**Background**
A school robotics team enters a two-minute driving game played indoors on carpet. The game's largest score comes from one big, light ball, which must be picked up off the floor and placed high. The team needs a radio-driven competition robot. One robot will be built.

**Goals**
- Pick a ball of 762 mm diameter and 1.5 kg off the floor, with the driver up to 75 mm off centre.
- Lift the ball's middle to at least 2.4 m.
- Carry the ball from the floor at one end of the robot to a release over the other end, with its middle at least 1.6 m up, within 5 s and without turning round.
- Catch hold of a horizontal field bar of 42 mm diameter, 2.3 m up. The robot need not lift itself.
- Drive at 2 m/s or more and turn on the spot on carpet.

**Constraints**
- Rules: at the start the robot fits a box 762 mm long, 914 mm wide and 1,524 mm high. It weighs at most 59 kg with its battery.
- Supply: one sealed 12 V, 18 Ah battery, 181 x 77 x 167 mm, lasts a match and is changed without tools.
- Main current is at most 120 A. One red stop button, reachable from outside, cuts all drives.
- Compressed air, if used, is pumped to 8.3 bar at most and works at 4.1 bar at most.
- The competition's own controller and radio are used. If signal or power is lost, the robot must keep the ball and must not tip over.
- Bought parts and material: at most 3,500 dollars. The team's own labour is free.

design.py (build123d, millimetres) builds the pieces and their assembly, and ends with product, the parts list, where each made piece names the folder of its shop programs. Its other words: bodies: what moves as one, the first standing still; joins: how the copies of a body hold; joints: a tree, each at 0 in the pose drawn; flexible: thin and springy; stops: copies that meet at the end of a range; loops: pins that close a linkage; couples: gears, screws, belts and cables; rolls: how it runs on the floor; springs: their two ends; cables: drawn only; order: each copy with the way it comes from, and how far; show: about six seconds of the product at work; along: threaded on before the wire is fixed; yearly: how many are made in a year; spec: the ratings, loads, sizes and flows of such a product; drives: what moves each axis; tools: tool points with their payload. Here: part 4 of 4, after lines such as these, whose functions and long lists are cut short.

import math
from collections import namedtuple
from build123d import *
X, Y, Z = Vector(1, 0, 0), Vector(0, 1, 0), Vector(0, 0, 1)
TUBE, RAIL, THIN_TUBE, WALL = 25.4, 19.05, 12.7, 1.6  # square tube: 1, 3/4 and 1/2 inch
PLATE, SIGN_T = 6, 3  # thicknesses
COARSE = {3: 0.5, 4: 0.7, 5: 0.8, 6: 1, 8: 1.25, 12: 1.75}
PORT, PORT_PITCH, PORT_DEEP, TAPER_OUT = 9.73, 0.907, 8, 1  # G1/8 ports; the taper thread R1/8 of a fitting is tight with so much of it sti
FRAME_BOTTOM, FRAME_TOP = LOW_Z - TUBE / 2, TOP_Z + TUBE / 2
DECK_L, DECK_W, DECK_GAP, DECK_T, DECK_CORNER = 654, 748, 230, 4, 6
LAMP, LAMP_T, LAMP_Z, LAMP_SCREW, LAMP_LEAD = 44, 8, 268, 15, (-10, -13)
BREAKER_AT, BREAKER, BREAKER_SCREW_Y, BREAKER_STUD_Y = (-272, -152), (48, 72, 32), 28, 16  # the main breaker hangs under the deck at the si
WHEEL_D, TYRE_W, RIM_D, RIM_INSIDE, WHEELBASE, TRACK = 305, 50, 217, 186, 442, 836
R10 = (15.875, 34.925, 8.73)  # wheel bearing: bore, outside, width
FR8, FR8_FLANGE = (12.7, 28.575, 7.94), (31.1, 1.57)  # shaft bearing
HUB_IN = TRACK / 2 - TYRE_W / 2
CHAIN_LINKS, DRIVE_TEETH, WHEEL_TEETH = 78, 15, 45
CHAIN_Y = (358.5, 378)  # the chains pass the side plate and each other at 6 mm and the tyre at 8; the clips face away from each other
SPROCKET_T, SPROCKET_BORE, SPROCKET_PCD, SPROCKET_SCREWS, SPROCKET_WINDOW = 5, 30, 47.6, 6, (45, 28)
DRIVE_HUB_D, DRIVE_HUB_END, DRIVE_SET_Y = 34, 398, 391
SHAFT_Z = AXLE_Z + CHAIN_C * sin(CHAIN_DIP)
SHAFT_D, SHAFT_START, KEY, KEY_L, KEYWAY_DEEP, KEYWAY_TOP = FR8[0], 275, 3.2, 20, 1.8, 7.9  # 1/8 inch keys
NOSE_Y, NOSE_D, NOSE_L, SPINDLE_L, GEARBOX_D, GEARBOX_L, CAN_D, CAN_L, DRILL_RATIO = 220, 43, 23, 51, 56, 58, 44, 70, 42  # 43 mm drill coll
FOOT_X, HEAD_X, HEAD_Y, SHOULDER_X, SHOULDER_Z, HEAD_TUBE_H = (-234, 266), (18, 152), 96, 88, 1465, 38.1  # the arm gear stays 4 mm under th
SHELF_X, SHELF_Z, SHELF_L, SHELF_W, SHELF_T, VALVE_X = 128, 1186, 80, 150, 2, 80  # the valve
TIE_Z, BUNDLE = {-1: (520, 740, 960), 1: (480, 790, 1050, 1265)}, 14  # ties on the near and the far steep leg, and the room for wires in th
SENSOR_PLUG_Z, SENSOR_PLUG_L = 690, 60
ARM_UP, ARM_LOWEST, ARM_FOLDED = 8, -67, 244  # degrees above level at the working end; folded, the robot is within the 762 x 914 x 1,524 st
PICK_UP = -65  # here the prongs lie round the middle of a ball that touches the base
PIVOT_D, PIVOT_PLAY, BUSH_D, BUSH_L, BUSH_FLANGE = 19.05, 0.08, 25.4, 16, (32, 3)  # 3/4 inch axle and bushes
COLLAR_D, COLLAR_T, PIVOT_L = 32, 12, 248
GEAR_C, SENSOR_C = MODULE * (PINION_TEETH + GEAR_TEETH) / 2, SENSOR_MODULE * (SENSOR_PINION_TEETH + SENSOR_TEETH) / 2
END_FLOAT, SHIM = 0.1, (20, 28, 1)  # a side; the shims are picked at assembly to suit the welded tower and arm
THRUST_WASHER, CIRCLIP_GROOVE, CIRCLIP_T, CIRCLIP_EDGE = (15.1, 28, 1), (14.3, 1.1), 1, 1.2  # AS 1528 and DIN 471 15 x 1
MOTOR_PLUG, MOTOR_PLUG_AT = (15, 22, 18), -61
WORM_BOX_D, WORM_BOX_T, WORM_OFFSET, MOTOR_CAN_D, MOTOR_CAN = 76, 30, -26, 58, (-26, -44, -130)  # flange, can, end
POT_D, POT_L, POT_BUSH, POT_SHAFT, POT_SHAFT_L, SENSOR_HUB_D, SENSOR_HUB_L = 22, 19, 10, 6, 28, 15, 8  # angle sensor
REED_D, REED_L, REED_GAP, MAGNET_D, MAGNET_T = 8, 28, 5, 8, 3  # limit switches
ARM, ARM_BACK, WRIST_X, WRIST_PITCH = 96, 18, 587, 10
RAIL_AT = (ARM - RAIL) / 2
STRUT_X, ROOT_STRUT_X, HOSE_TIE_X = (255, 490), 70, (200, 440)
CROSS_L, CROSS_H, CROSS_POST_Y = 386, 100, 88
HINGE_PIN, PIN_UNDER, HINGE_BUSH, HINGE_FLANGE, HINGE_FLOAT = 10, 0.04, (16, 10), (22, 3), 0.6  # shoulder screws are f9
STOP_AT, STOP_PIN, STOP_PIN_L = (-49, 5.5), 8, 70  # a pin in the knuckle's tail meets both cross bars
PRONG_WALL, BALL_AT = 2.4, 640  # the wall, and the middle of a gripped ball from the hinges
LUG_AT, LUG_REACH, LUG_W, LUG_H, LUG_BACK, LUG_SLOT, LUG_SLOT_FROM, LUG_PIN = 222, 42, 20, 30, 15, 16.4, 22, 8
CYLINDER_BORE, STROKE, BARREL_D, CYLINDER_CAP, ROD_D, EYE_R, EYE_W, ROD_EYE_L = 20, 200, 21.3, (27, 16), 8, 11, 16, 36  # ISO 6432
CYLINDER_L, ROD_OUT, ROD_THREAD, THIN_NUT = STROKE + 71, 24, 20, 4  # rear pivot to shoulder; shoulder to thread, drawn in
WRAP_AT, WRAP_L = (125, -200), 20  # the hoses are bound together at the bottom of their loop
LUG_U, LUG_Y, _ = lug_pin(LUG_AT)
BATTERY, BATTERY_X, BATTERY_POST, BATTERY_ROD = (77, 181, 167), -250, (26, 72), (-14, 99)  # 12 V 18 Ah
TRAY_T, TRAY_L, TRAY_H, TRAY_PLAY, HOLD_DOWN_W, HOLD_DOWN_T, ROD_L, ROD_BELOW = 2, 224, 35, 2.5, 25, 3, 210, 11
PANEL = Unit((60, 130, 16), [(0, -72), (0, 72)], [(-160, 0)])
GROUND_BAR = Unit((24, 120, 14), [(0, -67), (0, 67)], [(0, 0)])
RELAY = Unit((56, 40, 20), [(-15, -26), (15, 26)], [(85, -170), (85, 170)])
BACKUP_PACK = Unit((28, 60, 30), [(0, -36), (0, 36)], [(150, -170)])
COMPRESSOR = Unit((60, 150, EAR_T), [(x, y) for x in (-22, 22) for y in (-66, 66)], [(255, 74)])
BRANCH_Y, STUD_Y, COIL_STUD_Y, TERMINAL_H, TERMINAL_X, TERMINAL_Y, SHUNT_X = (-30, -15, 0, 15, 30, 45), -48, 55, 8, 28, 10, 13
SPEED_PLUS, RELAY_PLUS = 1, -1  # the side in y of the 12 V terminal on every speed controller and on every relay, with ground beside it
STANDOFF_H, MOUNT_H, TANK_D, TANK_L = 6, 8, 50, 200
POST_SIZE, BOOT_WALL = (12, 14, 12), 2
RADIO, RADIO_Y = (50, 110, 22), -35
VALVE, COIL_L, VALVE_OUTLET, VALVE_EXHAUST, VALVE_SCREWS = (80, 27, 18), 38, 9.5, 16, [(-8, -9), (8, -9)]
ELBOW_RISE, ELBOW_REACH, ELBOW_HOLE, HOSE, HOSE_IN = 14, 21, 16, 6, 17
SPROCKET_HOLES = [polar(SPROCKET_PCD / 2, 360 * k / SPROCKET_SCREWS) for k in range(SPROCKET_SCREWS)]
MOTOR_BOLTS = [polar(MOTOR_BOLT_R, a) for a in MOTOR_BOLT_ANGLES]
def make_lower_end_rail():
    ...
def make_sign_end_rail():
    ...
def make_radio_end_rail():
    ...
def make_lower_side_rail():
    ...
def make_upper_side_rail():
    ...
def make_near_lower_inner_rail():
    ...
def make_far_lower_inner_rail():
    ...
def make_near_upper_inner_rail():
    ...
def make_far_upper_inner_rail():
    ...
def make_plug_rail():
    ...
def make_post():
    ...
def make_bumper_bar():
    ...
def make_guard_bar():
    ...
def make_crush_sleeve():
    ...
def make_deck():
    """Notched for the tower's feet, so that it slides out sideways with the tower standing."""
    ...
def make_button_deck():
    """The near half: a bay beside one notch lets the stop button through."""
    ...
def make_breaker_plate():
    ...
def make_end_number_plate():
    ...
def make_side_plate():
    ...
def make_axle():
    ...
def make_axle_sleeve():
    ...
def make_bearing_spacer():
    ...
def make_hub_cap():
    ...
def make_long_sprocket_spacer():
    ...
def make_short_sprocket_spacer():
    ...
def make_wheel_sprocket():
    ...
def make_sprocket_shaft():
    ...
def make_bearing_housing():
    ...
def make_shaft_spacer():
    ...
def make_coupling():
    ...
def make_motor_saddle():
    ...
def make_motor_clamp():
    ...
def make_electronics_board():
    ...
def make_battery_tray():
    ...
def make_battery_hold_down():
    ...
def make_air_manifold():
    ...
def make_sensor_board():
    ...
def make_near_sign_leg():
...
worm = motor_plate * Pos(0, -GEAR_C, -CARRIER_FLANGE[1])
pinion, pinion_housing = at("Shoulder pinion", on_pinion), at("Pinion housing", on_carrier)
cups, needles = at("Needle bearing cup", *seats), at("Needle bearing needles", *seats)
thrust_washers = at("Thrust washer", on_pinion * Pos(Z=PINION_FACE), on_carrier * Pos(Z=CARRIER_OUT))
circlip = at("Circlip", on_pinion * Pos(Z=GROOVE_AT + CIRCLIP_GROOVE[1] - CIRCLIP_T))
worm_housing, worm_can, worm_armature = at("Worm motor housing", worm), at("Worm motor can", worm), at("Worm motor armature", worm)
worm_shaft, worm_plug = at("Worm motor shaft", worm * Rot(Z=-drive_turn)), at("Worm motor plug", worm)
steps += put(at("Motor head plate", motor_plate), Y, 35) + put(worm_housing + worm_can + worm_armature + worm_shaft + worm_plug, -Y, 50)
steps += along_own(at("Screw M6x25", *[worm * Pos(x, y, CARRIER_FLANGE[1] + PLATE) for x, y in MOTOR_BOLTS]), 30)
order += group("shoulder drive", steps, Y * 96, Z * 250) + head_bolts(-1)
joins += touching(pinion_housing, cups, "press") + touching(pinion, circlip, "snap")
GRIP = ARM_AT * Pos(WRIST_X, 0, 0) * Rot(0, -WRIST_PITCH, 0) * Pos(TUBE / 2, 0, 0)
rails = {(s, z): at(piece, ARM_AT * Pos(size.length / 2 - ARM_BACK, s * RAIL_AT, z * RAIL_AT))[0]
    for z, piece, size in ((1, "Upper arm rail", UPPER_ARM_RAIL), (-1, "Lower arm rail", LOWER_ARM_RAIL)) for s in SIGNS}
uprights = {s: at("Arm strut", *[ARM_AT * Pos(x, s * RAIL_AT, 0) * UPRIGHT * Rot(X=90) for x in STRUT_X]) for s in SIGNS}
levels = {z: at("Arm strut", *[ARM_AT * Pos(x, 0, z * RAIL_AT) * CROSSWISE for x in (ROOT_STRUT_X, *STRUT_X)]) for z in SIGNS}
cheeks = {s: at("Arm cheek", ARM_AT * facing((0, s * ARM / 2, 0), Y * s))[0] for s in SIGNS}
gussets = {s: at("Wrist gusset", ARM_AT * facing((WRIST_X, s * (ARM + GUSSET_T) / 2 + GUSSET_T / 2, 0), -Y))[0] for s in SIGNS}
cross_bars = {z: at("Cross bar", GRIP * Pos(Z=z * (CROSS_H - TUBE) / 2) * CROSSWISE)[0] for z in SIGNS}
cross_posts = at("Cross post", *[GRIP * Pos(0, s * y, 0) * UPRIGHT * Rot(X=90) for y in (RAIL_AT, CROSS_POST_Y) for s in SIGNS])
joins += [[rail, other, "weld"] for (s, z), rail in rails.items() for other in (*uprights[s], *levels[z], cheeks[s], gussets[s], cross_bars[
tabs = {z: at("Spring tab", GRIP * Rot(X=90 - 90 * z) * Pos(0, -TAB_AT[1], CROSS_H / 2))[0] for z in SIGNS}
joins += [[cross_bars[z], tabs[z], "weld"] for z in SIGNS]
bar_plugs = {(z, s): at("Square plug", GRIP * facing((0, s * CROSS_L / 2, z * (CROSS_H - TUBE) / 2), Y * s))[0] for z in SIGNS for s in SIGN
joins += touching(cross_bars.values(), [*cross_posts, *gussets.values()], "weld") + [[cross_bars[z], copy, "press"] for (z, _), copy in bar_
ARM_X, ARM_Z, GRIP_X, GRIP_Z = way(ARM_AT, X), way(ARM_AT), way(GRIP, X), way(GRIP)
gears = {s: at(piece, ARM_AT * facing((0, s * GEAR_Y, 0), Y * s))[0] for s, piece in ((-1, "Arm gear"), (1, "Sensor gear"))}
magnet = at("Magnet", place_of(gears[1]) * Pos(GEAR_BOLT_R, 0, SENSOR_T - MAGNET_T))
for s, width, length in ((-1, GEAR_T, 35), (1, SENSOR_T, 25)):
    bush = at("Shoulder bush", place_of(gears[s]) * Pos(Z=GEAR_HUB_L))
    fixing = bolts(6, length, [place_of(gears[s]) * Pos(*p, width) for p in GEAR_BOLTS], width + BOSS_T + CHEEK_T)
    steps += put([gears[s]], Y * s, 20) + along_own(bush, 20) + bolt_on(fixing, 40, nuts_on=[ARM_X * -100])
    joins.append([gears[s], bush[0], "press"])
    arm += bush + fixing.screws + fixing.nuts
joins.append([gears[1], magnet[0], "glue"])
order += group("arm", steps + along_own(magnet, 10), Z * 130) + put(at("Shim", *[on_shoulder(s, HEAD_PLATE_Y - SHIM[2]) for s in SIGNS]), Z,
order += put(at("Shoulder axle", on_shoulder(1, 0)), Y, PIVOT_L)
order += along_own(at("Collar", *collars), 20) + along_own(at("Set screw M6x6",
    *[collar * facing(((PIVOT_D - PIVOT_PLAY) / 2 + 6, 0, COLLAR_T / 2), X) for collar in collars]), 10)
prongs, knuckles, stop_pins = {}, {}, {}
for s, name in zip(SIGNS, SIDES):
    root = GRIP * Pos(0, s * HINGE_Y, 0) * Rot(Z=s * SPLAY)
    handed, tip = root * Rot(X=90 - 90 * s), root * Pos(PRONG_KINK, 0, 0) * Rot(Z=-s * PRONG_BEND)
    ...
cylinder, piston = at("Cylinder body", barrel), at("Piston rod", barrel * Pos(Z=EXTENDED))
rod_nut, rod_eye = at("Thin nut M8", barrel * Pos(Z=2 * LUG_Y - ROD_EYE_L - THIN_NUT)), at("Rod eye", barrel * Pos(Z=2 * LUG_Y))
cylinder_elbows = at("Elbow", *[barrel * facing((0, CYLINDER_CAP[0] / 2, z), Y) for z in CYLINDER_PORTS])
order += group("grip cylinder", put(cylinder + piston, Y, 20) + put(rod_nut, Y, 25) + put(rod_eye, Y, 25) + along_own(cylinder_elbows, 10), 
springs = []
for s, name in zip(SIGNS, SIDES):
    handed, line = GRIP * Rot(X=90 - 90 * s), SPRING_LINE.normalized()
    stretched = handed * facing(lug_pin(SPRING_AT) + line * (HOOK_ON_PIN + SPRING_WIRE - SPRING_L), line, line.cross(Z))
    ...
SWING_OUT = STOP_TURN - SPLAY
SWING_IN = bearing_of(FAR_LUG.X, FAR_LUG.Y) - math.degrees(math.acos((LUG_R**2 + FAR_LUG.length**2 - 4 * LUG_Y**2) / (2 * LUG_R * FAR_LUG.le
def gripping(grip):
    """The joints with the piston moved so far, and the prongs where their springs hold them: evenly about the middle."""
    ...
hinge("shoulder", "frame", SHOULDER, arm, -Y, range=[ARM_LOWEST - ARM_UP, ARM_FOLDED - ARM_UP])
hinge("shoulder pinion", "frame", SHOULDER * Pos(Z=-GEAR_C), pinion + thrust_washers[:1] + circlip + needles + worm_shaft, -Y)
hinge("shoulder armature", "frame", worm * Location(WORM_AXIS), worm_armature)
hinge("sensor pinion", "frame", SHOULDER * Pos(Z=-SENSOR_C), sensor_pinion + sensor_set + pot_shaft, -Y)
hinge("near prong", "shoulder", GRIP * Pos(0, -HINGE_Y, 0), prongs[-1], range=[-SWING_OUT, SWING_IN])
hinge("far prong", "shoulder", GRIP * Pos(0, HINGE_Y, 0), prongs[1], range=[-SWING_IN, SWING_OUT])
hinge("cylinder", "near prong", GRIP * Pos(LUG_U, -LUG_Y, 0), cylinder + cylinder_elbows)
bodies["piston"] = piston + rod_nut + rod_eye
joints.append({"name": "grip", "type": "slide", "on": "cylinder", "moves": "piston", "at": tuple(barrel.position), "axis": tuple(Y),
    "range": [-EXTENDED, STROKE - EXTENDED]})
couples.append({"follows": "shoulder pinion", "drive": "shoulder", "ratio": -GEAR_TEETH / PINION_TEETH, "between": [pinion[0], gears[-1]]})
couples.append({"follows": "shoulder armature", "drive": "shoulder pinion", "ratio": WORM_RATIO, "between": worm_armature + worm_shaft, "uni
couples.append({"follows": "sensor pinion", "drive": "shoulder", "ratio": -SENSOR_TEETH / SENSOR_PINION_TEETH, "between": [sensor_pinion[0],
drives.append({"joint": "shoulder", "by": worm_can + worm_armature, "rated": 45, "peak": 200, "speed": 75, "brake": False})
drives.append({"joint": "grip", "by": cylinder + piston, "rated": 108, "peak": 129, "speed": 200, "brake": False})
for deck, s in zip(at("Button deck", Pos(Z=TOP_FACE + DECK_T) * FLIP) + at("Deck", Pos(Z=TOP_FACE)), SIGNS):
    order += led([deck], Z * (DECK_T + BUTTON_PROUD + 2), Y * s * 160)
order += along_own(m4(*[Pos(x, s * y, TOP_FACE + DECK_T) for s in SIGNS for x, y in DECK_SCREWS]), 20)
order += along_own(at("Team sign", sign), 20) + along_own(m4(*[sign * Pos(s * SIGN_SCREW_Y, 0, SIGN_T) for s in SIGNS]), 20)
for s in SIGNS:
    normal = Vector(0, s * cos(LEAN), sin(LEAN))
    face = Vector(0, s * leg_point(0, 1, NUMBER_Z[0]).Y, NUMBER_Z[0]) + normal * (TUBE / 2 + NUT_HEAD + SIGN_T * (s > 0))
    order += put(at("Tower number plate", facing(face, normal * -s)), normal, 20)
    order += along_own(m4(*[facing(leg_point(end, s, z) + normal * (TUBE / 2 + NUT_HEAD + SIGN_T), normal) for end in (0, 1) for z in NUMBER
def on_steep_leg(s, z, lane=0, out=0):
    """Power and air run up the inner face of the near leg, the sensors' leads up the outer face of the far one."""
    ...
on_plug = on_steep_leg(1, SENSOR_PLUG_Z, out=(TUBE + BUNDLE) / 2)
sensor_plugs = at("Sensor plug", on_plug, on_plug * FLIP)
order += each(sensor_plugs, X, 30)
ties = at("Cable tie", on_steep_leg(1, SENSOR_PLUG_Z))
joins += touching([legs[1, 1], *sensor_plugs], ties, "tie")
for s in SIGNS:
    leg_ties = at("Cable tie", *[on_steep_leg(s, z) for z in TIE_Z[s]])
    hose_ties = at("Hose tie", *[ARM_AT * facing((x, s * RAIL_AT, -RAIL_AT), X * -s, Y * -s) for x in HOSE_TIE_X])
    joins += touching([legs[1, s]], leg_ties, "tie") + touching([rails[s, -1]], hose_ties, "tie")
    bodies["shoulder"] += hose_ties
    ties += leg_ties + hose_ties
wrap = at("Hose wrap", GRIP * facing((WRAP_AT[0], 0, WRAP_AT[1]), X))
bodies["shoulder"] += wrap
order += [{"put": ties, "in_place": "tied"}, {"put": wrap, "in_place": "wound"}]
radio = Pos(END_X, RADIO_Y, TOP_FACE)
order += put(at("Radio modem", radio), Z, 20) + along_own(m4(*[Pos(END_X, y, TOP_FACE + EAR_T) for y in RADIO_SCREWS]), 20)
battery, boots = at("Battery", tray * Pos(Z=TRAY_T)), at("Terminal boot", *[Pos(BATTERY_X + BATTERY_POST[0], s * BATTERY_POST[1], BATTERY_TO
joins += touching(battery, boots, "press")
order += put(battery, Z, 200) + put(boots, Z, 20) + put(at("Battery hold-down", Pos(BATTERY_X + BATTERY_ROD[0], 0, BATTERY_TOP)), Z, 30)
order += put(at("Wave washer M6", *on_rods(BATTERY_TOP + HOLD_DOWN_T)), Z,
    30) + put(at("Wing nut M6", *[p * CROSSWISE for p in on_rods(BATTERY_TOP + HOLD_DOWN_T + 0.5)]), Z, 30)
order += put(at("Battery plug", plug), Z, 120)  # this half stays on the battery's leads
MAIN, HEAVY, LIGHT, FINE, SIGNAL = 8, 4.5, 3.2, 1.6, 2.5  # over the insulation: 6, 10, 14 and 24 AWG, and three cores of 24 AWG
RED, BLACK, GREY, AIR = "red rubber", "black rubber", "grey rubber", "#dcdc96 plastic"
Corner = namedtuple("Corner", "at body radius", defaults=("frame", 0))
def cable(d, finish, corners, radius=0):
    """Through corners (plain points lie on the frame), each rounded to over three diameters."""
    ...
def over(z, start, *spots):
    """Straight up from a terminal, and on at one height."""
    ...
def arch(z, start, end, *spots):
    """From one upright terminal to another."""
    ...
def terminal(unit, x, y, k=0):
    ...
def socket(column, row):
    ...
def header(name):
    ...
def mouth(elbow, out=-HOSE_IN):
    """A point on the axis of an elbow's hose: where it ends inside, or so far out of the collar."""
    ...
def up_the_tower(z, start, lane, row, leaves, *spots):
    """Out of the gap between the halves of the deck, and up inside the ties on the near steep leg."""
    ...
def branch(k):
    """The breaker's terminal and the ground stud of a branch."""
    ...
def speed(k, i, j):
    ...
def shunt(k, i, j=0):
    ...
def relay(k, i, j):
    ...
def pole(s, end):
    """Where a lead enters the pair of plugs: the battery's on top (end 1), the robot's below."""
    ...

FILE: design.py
def battery_lead(s, x, z, radius):
    """Along the gap in the deck, and in a loop above it down into the plug."""
    post = Vector(BATTERY_X + BATTERY_POST[0] + POST_SIZE[0] / 2, s * BATTERY_POST[1], BATTERY_TOP + POST_SIZE[2] / 2)
    start, *loop, end = arch(z, Vector(x, post.Y, post.Z), pole(s, 1))
    return [post, start, *[Corner(p, radius=radius) for p in loop], end]


def breaker_lead(s, z, *spots):
    """From a stud of the main breaker, out of its boot and down to that height."""
    stud = point(breaker, POST_SIZE[0] / 2, s * BREAKER_STUD_Y, -BREAKER[2] - POST_SIZE[2] / 2)
    return [stud, stud + X * 45] + [Vector(x, y, z) for x, y in spots]


def coil_tail(k, x):
    """Up past the edge of the shelf, and into the end of a coil."""
    end = point(coils[k], -VALVE[0] / 2 - COIL_L, 0, VALVE[2] / 2) + X * x
    beside = end - way(coils[k], X) * 14
    return [beside - Z * (55 + x), beside, end]


def drive_lead(z, k, j, side, x):
    tail = Vector(x, side * (NOSE_Y + DRILL_TAIL - 6), SHAFT_Z)
    return arch(z, speed(k, 1, j), tail - Y * side * 24) + [tail]


def arm_motor_lead(z, j, lane):
    """Inside the side bar, and under the can to the motor's plug."""
    end = point(worm, WORM_OFFSET + (MOTOR_CAN_D + MOTOR_PLUG[0]) / 2, MOTOR_PLUG_AT - MOTOR_PLUG[1] / 2, WORM_Z + 3 * j)
    inside = [Vector(150, 3 * j - 102, SHELF_Z + rise) for rise in (-25, 45)]
    return up_the_tower(z, speed(1, 1, j), lane, 0, SHELF_Z - 80) + inside + [Vector(end.X, end.Y, SHELF_Z + 72), end]


def compressor_lead(z, j, *spots):
    end = spot(COMPRESSOR, 10 * j, -56, MOUNT_H + 31)
    return arch(z, relay(1, 1, j), end - Y * (28 + 8 * j), *spots) + [end]


def lamp_lead(z, start, k, inward, *spots):
    end = point(lamps[k], *LAMP_LEAD)
    behind = end - way(lamps[k]) * inward
    return over(z, start, *spots) + [behind, end]


def sensor_leads(z, name, lane, *top):
    """From the board to the plug on the far steep leg, and on from the plug round that leg's head."""
    tied = [on_steep_leg(1, height, lane, (TUBE + BUNDLE) / 2).position for height in (TIE_Z[1][0] - 40, TIE_Z[1][-1] + 20)]
    below, above = [point(on_plug, 0, lane, s * SENSOR_PLUG_L / 2) for s in SIGNS]
    gap = Vector(280, DECK_GAP / 2 - 20 + lane, FRAME_TOP + 20)
    round_the_leg = tied[1] + Vector(-8, 34, 45)
    return over(z, header(name), (gap.X, gap.Y)) + [gap, tied[0], below], [above, tied[1], round_the_leg, Vector(top[0].X, top[0].Y, round_the_leg.Z + 45 - lane), *top]


def reed_tail(k):
    return [point(place_of(reeds[k]), z=REED_L - REED_IN + out) for out in (16, 0)]


def grip_hose(k, s):
    """Up behind the shoulder axle with slack for the whole swing, tied along a lower rail, and in a hanging loop to the cylinder."""
    y, tied, end = s * VALVE_OUTLET, RAIL_AT - (RAIL + HOSE) / 2, mouth(cylinder_elbows[k])
    port = (GRIP.inverse() * Pos(end)).position
    in_tower = [mouth(outlet_elbows[k]), mouth(outlet_elbows[k], 50), Vector(SHOULDER_X - 48, y, SHOULDER_Z - 60), Vector(SHOULDER_X - 48, y, SHOULDER_Z + 34)]
    on_arm = [point(ARM_AT, 45, y, 14), point(ARM_AT, HOSE_TIE_X[0] - 40, s * tied, -tied), point(ARM_AT, WRIST_X - 40, s * tied, -tied)]
    loop = [Corner(point(GRIP, WRAP_AT[0] + u, s * HOSE / 2, WRAP_AT[1]), "shoulder", radius) for u, radius in ((-50, 55), (58, 50))]
    loop += [Corner(point(GRIP, port.X, port.Y, -120), "cylinder", 70), Corner(end, "cylinder")]
    return in_tower + [Corner(p, "shoulder") for p in on_arm] + loop


POT_PINS, RADIO_SOCKET = point(sensor_plate, 0, -SENSOR_C - POT_D / 2 - 4, -10), point(radio, -RADIO[0] / 2 - 5, 0, RADIO[2] / 2)
SENSOR_LEADS = [*sensor_leads(268, "angle", -6, POT_PINS), *sensor_leads(280, "lowest", 0, *reed_tail(0)), *sensor_leads(274, "folded", 6, *reed_tail(1))]

# 12 V rail: the 18 Ah battery, through the keyed 120 A plug and the 120 A main breaker, whose button cuts all drives, to the breaker panel; return by the ground bar (6 AWG).
#   Near and far drill motor: breakers 3 and 5 (40 A), a current sensor each, speed controllers 1 and 3 with their own fans (10 AWG).
#     From each sensor and its pulse width the controller holds that motor to 40 A. It ramps the sticks to 2 m/s2 (8 N m a side) both ways,
#     as the robot tips at 2.8 with the ball held out; both speed controllers are jumpered to coast, so a lost signal doesn't brake it either.
#   Shoulder worm motor, 30 A: breaker 4, a current sensor, speed controller 2 (jumpered to brake), two leads up the near steep leg to its plug (10 AWG).
#     From the sensor and its pulse width the controller holds this motor to 30 A.
#   Two valve coils, 0.25 A: breaker 2, one output of relay 1 each, and a common return to the ground bar.
#   Robot controller and radio, 1 A: breaker 1 (14 AWG). Without a radio signal the controller turns all its outputs off.
# 7.2 V rail: the backup pack, 0.7 Ah, keeps the controller alive while the motors pull the battery down.
# 5 V rail: from the controller, 1 A, to the four lamps, the three current sensors (analogue inputs) and the sensor board.
#   Sensor board: arm potentiometer (analogue input), two reed limit switches and the pressure switch (digital inputs).
#   Three pulse outputs to the speed controllers and two relay outputs, three cores each.
# Air: compressor, manifold and two tanks at 6.9 bar, or 8.25 if the switch fails; regulator, valve and cylinder at 4.1 bar (6 mm tube); a gauge on each side of the regulator.
#   Without current the valve springs to its middle and shuts both sides of the cylinder: the prongs stop where they are and keep the ball.
cables = [
    cable(MAIN, RED, battery_lead(-1, -56, 396, 48)),
    cable(MAIN, BLACK, battery_lead(1, -30, 382, 42)),
    cable(MAIN, RED, breaker_lead(-1, 216, (pole(-1, -1).X, -110), tuple(pole(-1, -1))[:2]) + [pole(-1, -1)]),
    cable(MAIN, BLACK, arch(220, pole(1, -1), terminal(GROUND_BAR, 0, STUD_Y))),
    cable(MAIN, RED, breaker_lead(1, 216, (PANEL.spots[0][0], -105), (PANEL.spots[0][0], STUD_Y)) + [terminal(PANEL, 0, STUD_Y)]),
    cable(HEAVY, RED, arch(186, branch(2)[0], shunt(0, -1), (-100, 0))),
    cable(HEAVY, RED, arch(186, shunt(0, 1), speed(0, -1, SPEED_PLUS), (-10, -58), (30, -58))),
    cable(HEAVY, BLACK, arch(174, branch(2)[1], speed(0, -1, -SPEED_PLUS))),
    cable(HEAVY, RED, arch(186, branch(3)[0], shunt(2, -1))),
    cable(HEAVY, RED, arch(186, shunt(2, 1), speed(1, -1, SPEED_PLUS), (20, 15))),
    cable(HEAVY, BLACK, arch(174, branch(3)[1], speed(1, -1, -SPEED_PLUS))),
    cable(HEAVY, RED, arch(186, branch(4)[0], shunt(1, -1), (-100, 30))),
    cable(HEAVY, RED, arch(186, shunt(1, 1), speed(2, -1, SPEED_PLUS), (-20, 63), (30, 63))),
    cable(HEAVY, BLACK, arch(174, branch(4)[1], speed(2, -1, -SPEED_PLUS))),
    cable(LIGHT, RED, arch(200, branch(5)[0], relay(1, -1, RELAY_PLUS), (26, 45))),
    cable(LIGHT, BLACK, arch(180, branch(5)[1], relay(1, -1, -RELAY_PLUS), (32, 70))),
    cable(LIGHT, RED, arch(200, branch(1)[0], relay(0, -1, RELAY_PLUS), (24, -15))),
    cable(LIGHT, BLACK, arch(180, branch(1)[1], relay(0, -1, -RELAY_PLUS), (32, -70))),
    cable(LIGHT, RED, arch(208, branch(0)[0], socket(0, 1), (20, -30), (90, -114))),
    cable(LIGHT, BLACK, arch(194, branch(0)[1], socket(0, 2))),
    cable(HEAVY, RED, drive_lead(224, 0, -1, -1, 14)),
    cable(HEAVY, BLACK, drive_lead(232, 0, 1, -1, -14)),
    cable(HEAVY, RED, drive_lead(224, 2, 1, 1, 14)),
    cable(HEAVY, BLACK, drive_lead(232, 2, -1, 1, -14)),
    cable(HEAVY, RED, arm_motor_lead(242, -1, -9.5)),
    cable(HEAVY, BLACK, arm_motor_lead(236, 1, -3.5)),
    cable(LIGHT, RED, compressor_lead(244, -1)),
    cable(LIGHT, BLACK, compressor_lead(252, 1)),
    cable(LIGHT, RED, up_the_tower(216, relay(0, 1, 1), 9.5, 0, SHELF_Z - 200) + [Vector(VALVE_X, 0, SHELF_Z - 110)] + coil_tail(1, 6)),
    cable(LIGHT, RED, up_the_tower(222, relay(0, 1, -1), -9.5, 1, SHELF_Z - 150) + coil_tail(0, 8)),
    cable(LIGHT, BLACK, up_the_tower(256, terminal(GROUND_BAR, 0, COIL_STUD_Y), -3.5, 1, SHELF_Z - 175, (214, -66)) + coil_tail(0, 0)),
    cable(LIGHT, BLACK, coil_tail(0, -8)[::-1] + coil_tail(1, -8)),
    cable(LIGHT, GREY, arch(190, terminal(BACKUP_PACK, 0, -5), socket(0, 0))),
    cable(SIGNAL, GREY, arch(200, socket(1, 0), terminal(RELAY, 8, 0), (160, -192))),
    cable(SIGNAL, GREY, arch(200, socket(1, 2), speed(0, 1, 2))),
    cable(SIGNAL, GREY, arch(200, socket(0, 5), speed(1, 1, 2))),
    cable(SIGNAL, GREY, arch(206, socket(1, 4), speed(2, 1, 2), (138, -24), (135, 105))),
    cable(SIGNAL, GREY, arch(210, socket(1, 5), terminal(RELAY, 8, 0, 1), (146, 50), (120, 130), (120, 170))),
    cable(SIGNAL, GREY, arch(290, socket(2, 2), shunt(0, 0, 1))),
    cable(SIGNAL, GREY, arch(285, socket(0, 4), shunt(1, 0, 1))),
    cable(SIGNAL, GREY, arch(280, socket(2, 0), shunt(2, 0, 1))),
    cable(SIGNAL, BLACK, lamp_lead(250, socket(1, 1), 0, 150, (60, -186))),
    cable(SIGNAL, BLACK, lamp_lead(230, socket(2, 4), 1, 40)),
    cable(SIGNAL, BLACK, lamp_lead(264, socket(2, 5), 2, 150, (40, 140))),
    cable(SIGNAL, BLACK, lamp_lead(256, socket(2, 1), 3, 31, (200, -135), (-235, -108), (-294, -108))),
    cable(HEAVY, GREY, over(RADIO_SOCKET.Z, socket(2, 3), (RADIO_SOCKET.X - 30, RADIO_Y)) + [RADIO_SOCKET]),
    cable(HEAVY, GREY, arch(194, header("controller"), socket(0, 3))),
    *[cable(FINE, GREY, arch(228 - 3 * j, header("pressure") + Y * 1.25 * j, point(on_manifold("switch"), 5 * j, 0, 50))) for j in SIGNS],
    *[cable(SIGNAL, GREY, lead) for lead in SENSOR_LEADS],
    cable(HOSE, AIR, [mouth(compressor_elbow[0]), mouth(compressor_elbow[0], 40), Vector(215, 15, 230), mouth(inlet_elbow[0], 23), mouth(inlet_elbow[0])]),
    cable(HOSE, AIR, arch(249, mouth(manifold_elbows[0]), mouth(tank_elbows[0]))),
    cable(HOSE, AIR, arch(240, mouth(manifold_elbows[1]), mouth(tank_elbows[1]))),
    cable(HOSE, AIR, up_the_tower(238, mouth(regulator_elbow[0]), 3.5, 0, SHELF_Z - 170, (200, 150), (256, 40), (256, -62))
        + [mouth(supply_elbow[0], 70), mouth(supply_elbow[0])]),
    *[cable(HOSE, AIR, grip_hose(k, s), 44) for k, s in enumerate(SIGNS)],
]


def copies(piece, shape):
    return [place * shape for place in PLACES[piece]]


if __name__ == "__main__":
    assembly = Compound(children=[
        *copies("Lower end rail", make_lower_end_rail()),  # Lower end rail
        *copies("Lower side rail", make_lower_side_rail()),  # Lower side rail
        *copies("Upper side rail", make_upper_side_rail()),  # Upper side rail
        *copies("Near lower inner rail", make_near_lower_inner_rail()),  # Near lower inner rail
        *copies("Far lower inner rail", make_far_lower_inner_rail()),  # Far lower inner rail
        *copies("Near upper inner rail", make_near_upper_inner_rail()),  # Near upper inner rail
        *copies("Far upper inner rail", make_far_upper_inner_rail()),  # Far upper inner rail
        *copies("Post", make_post()),  # Post
        *copies("Sign end rail", make_sign_end_rail()),  # Sign end rail
        *copies("Radio end rail", make_radio_end_rail()),  # Radio end rail
        *copies("Plug rail", make_plug_rail()),  # Plug rail
        *copies("Bumper bar", make_bumper_bar()),  # Bumper bar
        *copies("Guard bar", make_guard_bar()),  # Guard bar
        *copies("Breaker plate", make_breaker_plate()),  # Breaker plate
        *copies("Crush sleeve", make_crush_sleeve()),  # Crush sleeve
        *copies("Electronics board", make_electronics_board()),  # Electronics board
        *copies("Main breaker", make_main_breaker()),  # Main breaker
        *copies("Stop button", make_stop_button()),  # Stop button
        *copies("Current sensor", make_current_sensor()),  # Current sensor
        *copies("Breaker panel", make_breaker_panel()),  # Breaker panel
        *copies("Ground bar", make_ground_bar()),  # Ground bar
        *copies("Speed controller", make_speed_controller()),  # Speed controller
        *copies("Relay module", make_relay()),  # Relay module
        *copies("Robot controller", make_controller()),  # Robot controller
        *copies("Backup pack", make_backup_pack()),  # Backup pack
        *copies("Air tank", make_air_tank()),  # Air tank
        *copies("Tank clip", make_tank_clip()),  # Tank clip
        *copies("Elbow", make_elbow()),  # Elbow
        *copies("Relief valve", make_relief_valve()),  # Relief valve
        *copies("Pressure switch", make_pressure_switch()),  # Pressure switch
        *copies("Pressure gauge", make_gauge()),  # Pressure gauge
        *copies("Vent valve", make_vent_valve()),  # Vent valve
        *copies("Regulator", make_regulator()),  # Regulator
        *copies("Board spacer", ring(3.2, 6, STANDOFF_H)),  # Board spacer
        *copies("Sensor board", make_sensor_board()),  # Sensor board
        *copies("Air manifold", make_air_manifold()),  # Air manifold
        *copies("Rubber mount", ring(4, 16, MOUNT_H)),  # Rubber mount
        *copies("Compressor", make_compressor()),  # Compressor
        *copies("Side plate", make_side_plate()),  # Side plate
        *copies("Bearing housing", make_bearing_housing()),  # Bearing housing
        *copies("Shaft bearing outer ring", outer_ring(FR8, FR8_FLANGE)),  # Shaft bearing outer ring
        *copies("Shaft bearing inner ring", inner_ring(FR8)),  # Shaft bearing inner ring
        *copies("Sprocket shaft", make_sprocket_shaft()),  # Sprocket shaft
        *copies("Shaft spacer", make_shaft_spacer()),  # Shaft spacer
        *copies("Key", make_key()),  # Key
        *copies("Drive sprocket", make_drive_sprocket()),  # Drive sprocket
        *copies("Coupling", make_coupling()),  # Coupling
        *copies("Motor saddle", make_motor_saddle()),  # Motor saddle
        *copies("Motor clamp", make_motor_clamp()),  # Motor clamp
        *copies("Drill gearbox", make_drill_gearbox()),  # Drill gearbox
        *copies("Drill motor can", make_drill_can()),  # Drill motor can
        *copies("Drill armature", make_drill_armature()),  # Drill armature
        *copies("Drill spindle", make_drill_spindle()),  # Drill spindle
        *copies("Grommet", make_grommet()),  # Grommet
        *copies("Axle", make_axle()),  # Axle
        *copies("Axle sleeve", make_axle_sleeve()),  # Axle sleeve
        *copies("Wheel centre", make_wheel_centre()),  # Wheel centre
        *copies("Tyre", make_tyre()),  # Tyre
        *copies("Wheel bearing outer ring", outer_ring(R10)),  # Wheel bearing outer ring
        *copies("Wheel bearing inner ring", inner_ring(R10)),  # Wheel bearing inner ring
        *copies("Bearing spacer", make_bearing_spacer()),  # Bearing spacer
        *copies("Long sprocket spacer", make_long_sprocket_spacer()),  # Long sprocket spacer
        *copies("Wheel sprocket", make_wheel_sprocket()),  # Wheel sprocket
        *copies("Roller chain", make_roller_chain()),  # Roller chain
        *copies("Hub cap", make_hub_cap()),  # Hub cap
        *copies("Short sprocket spacer", make_short_sprocket_spacer()),  # Short sprocket spacer
        *copies("Battery tray", make_battery_tray()),  # Battery tray
        *copies("Battery rod", make_battery_rod()),  # Battery rod
        *copies("Robot plug", make_fixed_plug()),  # Robot plug
        *copies("Team lamp", make_team_lamp()),  # Team lamp
        *copies("End number plate", make_end_number_plate()),  # End number plate
        *copies("Near sign leg", make_near_sign_leg()),  # Near sign leg

        *copies("Far sign leg", make_far_sign_leg()),  # Far sign leg
        *copies("Near steep leg", make_near_steep_leg()),  # Near steep leg
        *copies("Far steep leg", make_far_steep_leg()),  # Far steep leg
        *copies("Foot bracket", make_foot_bracket()),  # Foot bracket
        *copies("Near head tube", make_near_head_tube()),  # Near head tube
        *copies("Far head tube", make_far_head_tube()),  # Far head tube
        *copies("Sign bar", make_sign_bar()),  # Sign bar
        *copies("Shelf bar", make_shelf_bar()),  # Shelf bar
        *copies("Side bar", make_side_bar()),  # Side bar
        *copies("Silencer", make_silencer()),  # Silencer
        *copies("Valve shelf", make_valve_shelf()),  # Valve shelf
        *copies("Stop pad", make_stop_pad()),  # Stop pad
        *copies("Valve body", make_valve_body()),  # Valve body
        *copies("Valve coil", make_valve_coil()),  # Valve coil
        *copies("Potentiometer", make_potentiometer()),  # Potentiometer
        *copies("Potentiometer shaft", make_potentiometer_shaft()),  # Potentiometer shaft
        *copies("Sensor pinion", make_sensor_pinion()),  # Sensor pinion
        *copies("Reed switch", make_reed_switch()),  # Reed switch
        *copies("Sensor plug", make_sensor_plug()),  # Sensor plug
        *copies("Sensor head plate", make_sensor_head_plate()),  # Sensor head plate
        *copies("Shoulder pinion", make_shoulder_pinion()),  # Shoulder pinion
        *copies("Pinion housing", make_pinion_housing()),  # Pinion housing
        *copies("Needle bearing cup", make_needle_cup()),  # Needle bearing cup
        *copies("Needle bearing needles", make_needles()),  # Needle bearing needles
        *copies("Thrust washer", ring(*THRUST_WASHER)),  # Thrust washer
        *copies("Circlip", make_circlip()),  # Circlip
        *copies("Worm motor housing", make_worm_housing()),  # Worm motor housing
        *copies("Worm motor can", make_worm_can()),  # Worm motor can
        *copies("Worm motor armature", make_worm_armature()),  # Worm motor armature
        *copies("Worm motor shaft", make_worm_shaft()),  # Worm motor shaft
        *copies("Worm motor plug", make_worm_plug()),  # Worm motor plug
        *copies("Motor head plate", make_motor_head_plate()),  # Motor head plate
        *copies("Shoulder bush", flanged_bush(PIVOT_D, BUSH_D, BUSH_L, BUSH_FLANGE)),  # Shoulder bush
        *copies("Upper arm rail", make_upper_arm_rail()),  # Upper arm rail
        *copies("Lower arm rail", make_lower_arm_rail()),  # Lower arm rail
        *copies("Arm strut", make_arm_strut()),  # Arm strut
        *copies("Arm cheek", make_arm_cheek()),  # Arm cheek
        *copies("Wrist gusset", make_wrist_gusset()),  # Wrist gusset
        *copies("Cross bar", make_cross_bar()),  # Cross bar
        *copies("Cross post", make_cross_post()),  # Cross post
        *copies("Spring tab", make_spring_tab()),  # Spring tab
        *copies("Square plug", make_square_plug()),  # Square plug
        *copies("Arm gear", make_arm_gear()),  # Arm gear
        *copies("Sensor gear", make_sensor_gear()),  # Sensor gear
        *copies("Magnet", make_magnet()),  # Magnet
        *copies("Shim", ring(*SHIM)),  # Shim
        *copies("Shoulder axle", make_shoulder_axle()),  # Shoulder axle
        *copies("Collar", make_collar()),  # Collar
        *copies("Knuckle", make_knuckle()),  # Knuckle
        *copies("Stop pin", spring_pin(STOP_PIN, STOP_PIN_L)),  # Stop pin
        *copies("Hinge bush", flanged_bush(HINGE_PIN, *HINGE_BUSH, HINGE_FLANGE)),  # Hinge bush
        *copies("Prong", make_prong()),  # Prong
        *copies("Cylinder lug", make_cylinder_lug()),  # Cylinder lug
        *copies("Hook", make_hook()),  # Hook
        *copies("Centring spring", make_centring_spring()),  # Centring spring
        *copies("Tube plug", make_tube_plug()),  # Tube plug
        *copies("Cylinder body", make_cylinder_body()),  # Cylinder body
        *copies("Piston rod", make_piston_rod()),  # Piston rod
        *copies("Rod eye", make_rod_eye()),  # Rod eye
        *copies("Deck", make_deck()),  # Deck
        *copies("Button deck", make_button_deck()),  # Button deck
        *copies("Team sign", make_team_sign()),  # Team sign
        *copies("Tower number plate", make_tower_number_plate()),  # Tower number plate
        *copies("Cable tie", make_cable_tie()),  # Cable tie
        *copies("Hose tie", make_hose_tie()),  # Hose tie
        *copies("Hose wrap", make_hose_wrap()),  # Hose wrap
        *copies("Radio modem", make_radio()),  # Radio modem
        *copies("Battery", make_battery()),  # Battery
        *copies("Terminal boot", make_terminal_boot()),  # Terminal boot
        *copies("Battery hold-down", make_battery_hold_down()),  # Battery hold-down
        *copies("Battery plug", make_free_plug()),  # Battery plug
        *copies("Cap screw M3x25", cap_screw(3, 25)),  # Cap screw M3x25
        *copies("Cap screw M6x45", cap_screw(6, 45)),  # Cap screw M6x45
        *copies("Heavy washer", ring(*HEAVY_WASHER)),  # Heavy washer
        *copies("Lock nut M12", nut(12, *LOCK_NUT[12])),  # Lock nut M12
        *copies("Lock nut M3", nut(3, *LOCK_NUT[3])),  # Lock nut M3
        *copies("Lock nut M5", nut(5, *LOCK_NUT[5])),  # Lock nut M5
        *copies("Lock nut M6", nut(6, *LOCK_NUT[6])),  # Lock nut M6
        *copies("Lock nut M8", nut(8, *LOCK_NUT[8])),  # Lock nut M8
        *copies("Panel nut M10", nut(POT_BUSH, 16, 5)),  # Panel nut M10
        *copies("Rivet nut", make_rivet_nut()),  # Rivet nut
        *copies("Screw M4x16", button_screw(4, 16)),  # Screw M4x16
        *copies("Screw M4x20", button_screw(4, 20)),  # Screw M4x20
        *copies("Screw M5x30", button_screw(5, 30)),  # Screw M5x30
        *copies("Screw M5x35", button_screw(5, 35)),  # Screw M5x35
        *copies("Screw M5x40", button_screw(5, 40)),  # Screw M5x40
        *copies("Screw M5x50", button_screw(5, 50)),  # Screw M5x50
        *copies("Screw M6x25", button_screw(6, 25)),  # Screw M6x25
        *copies("Screw M6x35", button_screw(6, 35)),  # Screw M6x35
        *copies("Screw M6x40", button_screw(6, 40)),  # Screw M6x40
        *copies("Screw M6x45", button_screw(6, 45)),  # Screw M6x45
        *copies("Screw M6x50", button_screw(6, 50)),  # Screw M6x50
        *copies("Screw M6x55", button_screw(6, 55)),  # Screw M6x55
        *copies("Screw M8x16", button_screw(8, 16)),  # Screw M8x16
        *copies("Set screw M3x5", set_screw(3, 5)),  # Set screw M3x5
        *copies("Set screw M5x6", set_screw(5, 6)),  # Set screw M5x6
        *copies("Set screw M6x6", set_screw(6, 6)),  # Set screw M6x6
        *copies("Shoulder screw 10x100", cap_screw(HINGE_PIN, CROSS_H, 8, 13)),  # Shoulder screw 10x100
        *copies("Shoulder screw 8x30", cap_screw(LUG_PIN, LUG_H, 6, 11)),  # Shoulder screw 8x30
        *copies("Tapping screw 2.9x16", tapping_screw(2.9, 16)),  # Tapping screw 2.9x16
        *copies("Tapping screw 3.5x13", tapping_screw(3.5, 13)),  # Tapping screw 3.5x13
        *copies("Tapping screw 3.5x22", tapping_screw(3.5, 22)),  # Tapping screw 3.5x22
        *copies("Tapping screw 3.5x35", tapping_screw(3.5, 35)),  # Tapping screw 3.5x35
        *copies("Thin nut M8", nut(ROD_D, 13, THIN_NUT)),  # Thin nut M8
        *copies("Washer M6", ring(*WASHER[6])),  # Washer M6
        *copies("Washer M8", ring(*WASHER[8])),  # Washer M8
        *copies("Wave washer M6", ring(6.4, 12, 0.5)),  # Wave washer M6
        *copies("Wing nut M6", make_wing_nut()),  # Wing nut M6
    ])


def made(material, finish="aluminium"):
    return {"material": material, "finish": finish}


def unit(name, material, finish, grams, *threads):
    return {"bought": name, "material": material, "finish": finish, "grams": grams, **({"threads": list(threads)} if threads else {})}


def thread(male, d, start, direction, length, pitch=0):
    return {"male": male, "d": d, "pitch": pitch or COARSE.get(d, PORT_PITCH), "from": tuple(Vector(start)), "to": tuple(Vector(start) + direction * length)}


STUB = thread(True, PORT, (0, 0, TAPER_OUT), -Z, 6 + TAPER_OUT)
DRILL_MOTOR = "drill motor 12 V 400 W with two-stage planetary gearbox 42:1, 450 rpm, 25 N m at stall"
WORM_MOTOR = "van door motor 12 V 70 W with worm gearbox 50:1 and hollow square output 10 mm, 75 rpm, 35 N m at stall"
CYLINDER = "round air cylinder ISO 6432, 20 x 200, double acting"
WHEEL = "three-spoke wheel 12 x 2 inch with grey ribbed pneumatic tyre, 90 kg"
WHEEL_BEARING, SHAFT_BEARING = "ball bearing R10-2RS, 15.875 x 34.925 x 8.73", "flanged ball bearing FR8-2RS, 12.7 x 28.575 x 7.94"
NEEDLE_BEARING = "drawn cup needle bearing HK1512, 15 x 21 x 12"
AIR_VALVE = "pneumatic solenoid valve 5/3, closed in the middle, two coils, G1/8, 12 V DC 3 W"
POT = "ten-turn potentiometer 22 mm, 100k linear, D shaft 6, M10"
BATTERY_PLUG = "two-pole battery plug and flanged socket, SB50 size with 6 AWG contacts, 120 A, keyed"
MAIN_BREAKER = "panel-mount main circuit breaker switch 120 A, 12 V, with stop button"
ALUMINIUM = ["Lower end rail", "Sign end rail", "Radio end rail", "Lower side rail", "Upper side rail", "Near lower inner rail", "Far lower inner rail",
             "Near upper inner rail", "Far upper inner rail", "Plug rail", "Post", "Bumper bar", "Guard bar", "Crush sleeve", "Breaker plate",
             "Side plate", "Bearing housing", "Axle sleeve", "Bearing spacer", "Hub cap", "Long sprocket spacer", "Short sprocket spacer", "Shaft spacer", "Motor saddle", "Motor clamp",
                 "Battery hold-down", "Air manifold",
             *LEG_NAMES.values(), "Foot bracket", "Near head tube", "Far head tube", "Sign bar", "Shelf bar", "Side bar", "Motor head plate", "Sensor head plate",
             "Valve shelf", "Sensor gear", "Pinion housing",
             "Upper arm rail", "Lower arm rail", "Arm strut", "Arm cheek", "Wrist gusset", "Cross bar", "Cross post", "Spring tab", "Knuckle", "Cylinder lug", "Prong", "Hook"]
MADE = {
    **{piece: made("aluminium 6061-T6") for piece in ALUMINIUM},
    **{piece: made("steel C45", "steel") for piece in ("Sprocket shaft", "Coupling", "Shoulder axle")},
    **{piece: made("ABS", "white plastic") for piece in ("End number plate", "Tower number plate", "Team sign")},
    "Wheel sprocket": made("aluminium 7075-T6"),
    "Arm gear": made("alloy steel 42CrMo4", "blackened steel"),
    "Axle": made("alloy steel 42CrMo4", "steel"),
    "Shoulder pinion": made("case-hardening steel 16MnCr5", "steel"),
    "Centring spring": made("spring steel", "steel"),
    "Sensor pinion": made("brass C360", "brass"),
    "Battery tray": made("aluminium 5052-H32"),
    **{piece: made("PC", "#c4626c plastic") for piece in ("Deck", "Button deck")},
    "Electronics board": made("plywood", "plywood"),
    "Sensor board": made("FR4", "green plastic"),
}
STANDARDS = {"Screw": "ISO7380", "Cap screw": "ISO4762", "Set screw": "ISO4026", "Tapping screw": "TAPPING", "Lock nut": "ISO10511", "Washer": "ISO7089",
    "Thin nut": "ISO4035", "Wing nut": "DIN315", "Wave washer": "DIN137"}

product = {
    "name": "Competition robot with lifting arm",
    "yearly": 1,
    "pieces": {
        **{piece: {"folder": piece.lower().replace(" ", "_").replace("-", "_"), **words} for piece, words in MADE.items()},
        **{piece: {"bought": f"{STANDARDS[kind]} {size}", "finish": "zinc steel"} for piece in PLACES for kind, _, size in [piece.rpartition(" ")] if kind in STANDARDS},
        "Panel nut M10": {"bought": "ISO4035 M10x0.75"},
        "Battery rod": {"bought": f"ROD M6x{ROD_L}"},
        "Magnet": {"bought": f"MAGNET {MAGNET_D}x{MAGNET_T}"},
        "Shoulder screw 10x100": unit("socket shoulder screw 10 x 100 with M8 end, class 12.9", "steel", "blackened steel", 76,
            thread(True, 8, (0, 0, -CROSS_H), -Z, 13)),
        "Shoulder screw 8x30": unit("socket shoulder screw 8 x 30 with M6 end, class 12.9", "steel", "blackened steel", 19, thread(True, 6, (0, 0, -LUG_H), -Z, 11)),
        "Needle bearing cup": unit(NEEDLE_BEARING, "case-hardened sheet steel", "steel", 6.05),
        "Needle bearing needles": unit(NEEDLE_BEARING, "bearing steel 100Cr6 needles in a steel cage", "steel", 4.95),
        "Thrust washer": unit("hardened thrust washer AS 1528, 15 x 28 x 1", "spring steel", "steel", 3.4),
        "Circlip": unit("shaft circlip DIN 471 15 x 1, groove 14.3 x 1.1", "spring steel", "blackened steel", 0.72),
        "Stop pin": unit("slotted spring pin ISO 8752 8 x 70, heavy duty, 42.76 kN", "spring steel", "blackened steel", 16),
        "Rivet nut": unit("blind rivet nut M4, flat head, sheet 0.5-3, steel", "steel", "zinc steel", 1.4, thread(False, 4, (0, 0, -5.5), -Z, 4.5)),
        "Heavy washer": unit("clamping washer DIN 6340 13 x 35 x 5", "steel", "zinc steel", 32),
        "Shim": unit("shim ring 20 x 28 x 1, steel, DIN 988", "steel", "steel", 2.4),
        "Key": unit("parallel key 1/8 inch, 3.2 x 3.2 x 20, round ends", "steel C45", "steel", 1.6),
        "Collar": unit("shaft collar 3/4 inch, set screw M6", "steel", "zinc steel", 47, thread(False, 6, (COLLAR_D / 2, 0, COLLAR_T / 2), -X, (COLLAR_D - PIVOT_D) / 2)),
        "Shoulder bush": unit("flanged sintered bush 19.05 x 25.4 x 16, flange 32 x 3", "sintered bronze, oil-soaked", "bronze", 30),
        "Hinge bush": unit("flanged sintered bush 10 x 16 x 10, flange 22 x 3", "sintered bronze, oil-soaked", "bronze", 11.6),
        "Wheel bearing inner ring": unit(WHEEL_BEARING, "bearing steel", "steel", 11),
        "Wheel bearing outer ring": unit(WHEEL_BEARING, "bearing steel", "steel", 26),
        "Shaft bearing inner ring": unit(SHAFT_BEARING, "bearing steel", "steel", 7),
        "Shaft bearing outer ring": unit(SHAFT_BEARING, "bearing steel", "steel", 17),
        "Wheel centre": unit(WHEEL, "PA6-GF30", "black plastic", 680, *[thread(False, 5, (*hole, HUB_IN - TRACK / 2), Z, 17) for hole in SPROCKET_HOLES]),
        "Tyre": unit(WHEEL, "rubber", "#b4b0aa rubber", 750),
        "Roller chain": unit(f"roller chain 06B-1, {CHAIN_LINKS} pitches, with connecting link", "steel", "blackened steel", 304),
        "Drive sprocket": unit("double sprocket for two chains 06B-1, 15 teeth, bore 12.7, keyway 3.2", "steel C45", "steel", 250,
            thread(False, 5, (DRIVE_HUB_D / 2, 0, DRIVE_SET_Y - CHAIN_Y[0] + SPROCKET_T / 2), -X, DRIVE_HUB_D / 2 - KEYWAY_TOP)),
        "Drill gearbox": unit(DRILL_MOTOR, "PA6-GF30 and steel", "black plastic", 210),
        "Drill motor can": unit(DRILL_MOTOR, "steel", "zinc steel", 290),
        "Drill armature": unit(DRILL_MOTOR, "steel and copper", "copper", 190),
        "Drill spindle": unit(DRILL_MOTOR, "steel", "steel", 360),
        "Worm motor housing": unit(WORM_MOTOR, "aluminium A380", "aluminium", 430, *[thread(False, 6, (*p, 0), -Z, 13) for p in MOTOR_BOLTS]),
        "Worm motor can": unit(WORM_MOTOR, "steel", "black paint", 500),
        "Worm motor armature": unit(WORM_MOTOR, "steel and copper", "copper", 400),
        "Worm motor shaft": unit(WORM_MOTOR, "steel", "steel", 120),
        "Worm motor plug": unit(WORM_MOTOR, "PA6 and brass", "red plastic", 8),
        "Sensor plug": unit("nine-pole wire-to-wire plug and socket, keyed, 3 A", "PA6 and brass", "#e6dcc0 plastic", 8),
        "Potentiometer": unit(POT, "PA6 and brass", "blue plastic", 20, thread(True, POT_BUSH, (0, 0, 0), Z, PLATE + 5.5, 0.75)),
        "Potentiometer shaft": unit(POT, "stainless steel", "steel", 6),
        "Reed switch": unit("reed limit switch M8, normally open, 0.5 A", "PA6", "black plastic", 6, thread(True, REED_D, (0, 0, -REED_IN), Z, REED_L)),
        "Cylinder body": unit(CYLINDER, "stainless steel 304 and aluminium", "aluminium", 204,
            *[thread(False, PORT, (0, CYLINDER_CAP[0] / 2, z), -Y, 7) for z in CYLINDER_PORTS]),
        "Piston rod": unit(CYLINDER, "stainless steel", "chrome", 125, thread(True, ROD_D, (0, 0, CYLINDER_L + ROD_OUT), Z, ROD_THREAD)),
        "Rod eye": unit("piston rod eye M8, bore 8", "steel", "zinc steel", 58, thread(False, ROD_D, (0, 0, -ROD_EYE_L), Z, ROD_THREAD)),
        "Elbow": unit("push-in elbow R1/8, 6 mm tube, swivelling, 10 bar", "brass", "nickel", 13, STUB),
        "Silencer": unit("exhaust throttle with silencer R1/8", "brass and sintered bronze", "brass", 12, STUB),
        "Relief valve": unit("relief valve R1/8, opens at 7.5 bar, passes 22 l/min by 8.25 bar", "brass", "brass", 35, STUB),
        "Pressure switch": unit("pressure switch R1/8, opens at 6.9 bar, 1 A", "brass", "brass", 70, STUB),
        "Pressure gauge": unit("air pressure gauge, 40 mm dial, 11 bar, R1/8", "steel and brass", "black paint", 65, STUB),
        "Vent valve": unit("vent plug valve R1/8", "brass", "brass", 45, STUB),

        "Regulator": unit("relieving pressure regulator R1/8, set to 4.1 bar", "zinc and acetal", "black plastic", 140, STUB,
            *[thread(False, PORT, (s * 15, 0, 21), X * -s, PORT_DEEP) for s in SIGNS]),
        "Air tank": unit("air reservoir 0.3 l, 17 bar, G1/8", "stainless steel", "stainless steel", 420, thread(False, PORT, (0, 0, TANK_L), -Z, 10)),
        "Tank clip": unit("saddle clip for 50 mm pipe", "PA6", "white plastic", 8),
        "Compressor": unit("piston air compressor 12 V 120 W, 8.3 bar, 22 l/min", "aluminium and steel", "grey paint", 2100,
            thread(False, PORT, COMPRESSOR_PORT, -Z, PORT_DEEP)),
        "Rubber mount": unit("rubber mounting bush 16 x 8, bore 4", "rubber", "black rubber", 2),
        "Valve body": unit(AIR_VALVE, "aluminium", "aluminium", 83,
            *[thread(False, PORT, (x, s * VALVE[1] / 2, VALVE[2] / 2), Y * -s, PORT_DEEP)
            for s, xs in ((1, (-VALVE_OUTLET, VALVE_OUTLET)), (-1, (-VALVE_EXHAUST, 0, VALVE_EXHAUST))) for x in xs]),
        "Valve coil": unit(AIR_VALVE, "PA6 over copper", "black plastic", 59),
        "Battery": unit("sealed lead-acid battery 12 V 18 Ah", "ABS and lead", "#7a2020 plastic", 6000),
        "Battery plug": unit(BATTERY_PLUG, "PC", "red plastic", 35),
        "Robot plug": unit(BATTERY_PLUG, "PC", "red plastic", 35),
        "Main breaker": unit(MAIN_BREAKER, "bakelite", "black plastic", 150, *[thread(False, 4, (0, s * BREAKER_SCREW_Y, 0), -Z, 15) for s in SIGNS]),
        "Stop button": unit(MAIN_BREAKER, "PA6", "red plastic", 10),
        "Current sensor": unit("Hall current sensor module 75 A, 5 V, with two studs", "PA6 and copper", "black plastic", 25),
        "Breaker panel": unit("fuse panel 12 V with six resetting breakers: 2 x 40 A, 30 A, 3 x 20 A", "PA6 and brass", "black plastic", 260),
        "Ground bar": unit("ground terminal bar 150 A, eight studs", "brass and PA6", "brass", 170),
        "Speed controller": unit("Victor 884 speed controller 12 V 40 A, with fan", "ABS and aluminium", "black plastic", 115),
        "Relay module": unit("Spike relay module 12 V 20 A, with fuse", "ABS", "blue plastic", 55),
        "Robot controller": unit("FRC robot controller 12 V 10 W, with pulse, relay and sensor ports", "ABS", "black plastic", 420),
        "Backup pack": unit("NiCd backup battery pack 7.2 V 0.7 Ah in its holder", "ABS and cells", "blue plastic", 150),
        "Radio modem": unit("radio modem 900 MHz, RS-422, 12 V 2 W", "ABS", "light grey plastic", 130),
        "Team lamp": unit("team colour LED lamp 5 V 0.3 W", "PC", "white plastic", 20),
        "Board spacer": unit("nylon spacer 6 x 3.2 x 6", "PA6", "white plastic", 0.15),
        "Stop pad": unit("rubber foot 20 x 10, screw hole M4", "rubber", "black rubber", 3),
        "Tube plug": unit("tube end plug for tube dia. 19 x 1-2.5", "LDPE", "light grey plastic", 2),
        "Square plug": unit("tube end plug for tube 25.4 x 25.4 x 1-2.5", "LDPE", "light grey plastic", 3.7),
        "Grommet": {**unit("push-in rubber grommet for a 12 mm hole in 6 mm plate, bore 8", "rubber", "black rubber", 1), "flexible": True},
        "Terminal boot": unit("rubber boot for a battery terminal, 8 mm lead", "rubber", "black rubber", 3),
        "Hose wrap": unit("hook-and-loop cable wrap 20 mm", "PA6", "black plastic", 0.8),
        "Hose tie": unit("cable tie 3.6 x 140", "PA6", "white plastic", 0.6),
        "Cable tie": unit("cable tie 4.8 x 200", "PA6", "white plastic", 1.2),
    },
    "bodies": bodies,
    # All welds are TIG. Set screws, and screws in the axles, hubs, saddles and worm motor, go in with thread locker, and air fittings with PTFE tape; neither is listed
    "joins": joins,
    "joints": joints,
    "stops": [{"joint": "near prong", "at": turn, "between": [stop_pins[s][0], cross_bars[1]]} for turn, s in ((-SWING_OUT, -1), (SWING_IN, 1))],
    "loops": [{"between": ["piston", "far prong"], "at": tuple(point(GRIP, LUG_U, LUG_Y)), "axis": tuple(GRIP_Z)}],
    "couples": couples,
    "springs": springs,
    "drives": drives,
    "rolls": {"along": tuple(X), "wheels": wheels},
    "tools": [{"on": "Prong-1", "at": tuple(point(GRIP, BALL_AT)), "payload_kg": 1.5}],
    "cables": cables,
    "order": order,
    "show": [
        {"move": {"shoulder": PICK_UP - ARM_UP, **gripping(120)}, "seconds": 1},
        {"move": {"roll": 450}, "seconds": 1},
        {"move": gripping(40), "seconds": 0.5},
        {"move": {"shoulder": 150, "roll": 0}, "seconds": 3},
        {"move": gripping(120), "seconds": 0.5},
    ],
    # 54 kg is an estimate, under the 59 kg that the rules allow.
    "spec": {"grams": 54000, "volts": 12, "mates": [["Air manifold-1", "G1/8"]],
        "loads": [{"joint": "shoulder", "newton_metres": 45}, {"in": "Air manifold-1", "bar": 8.3}]},
}
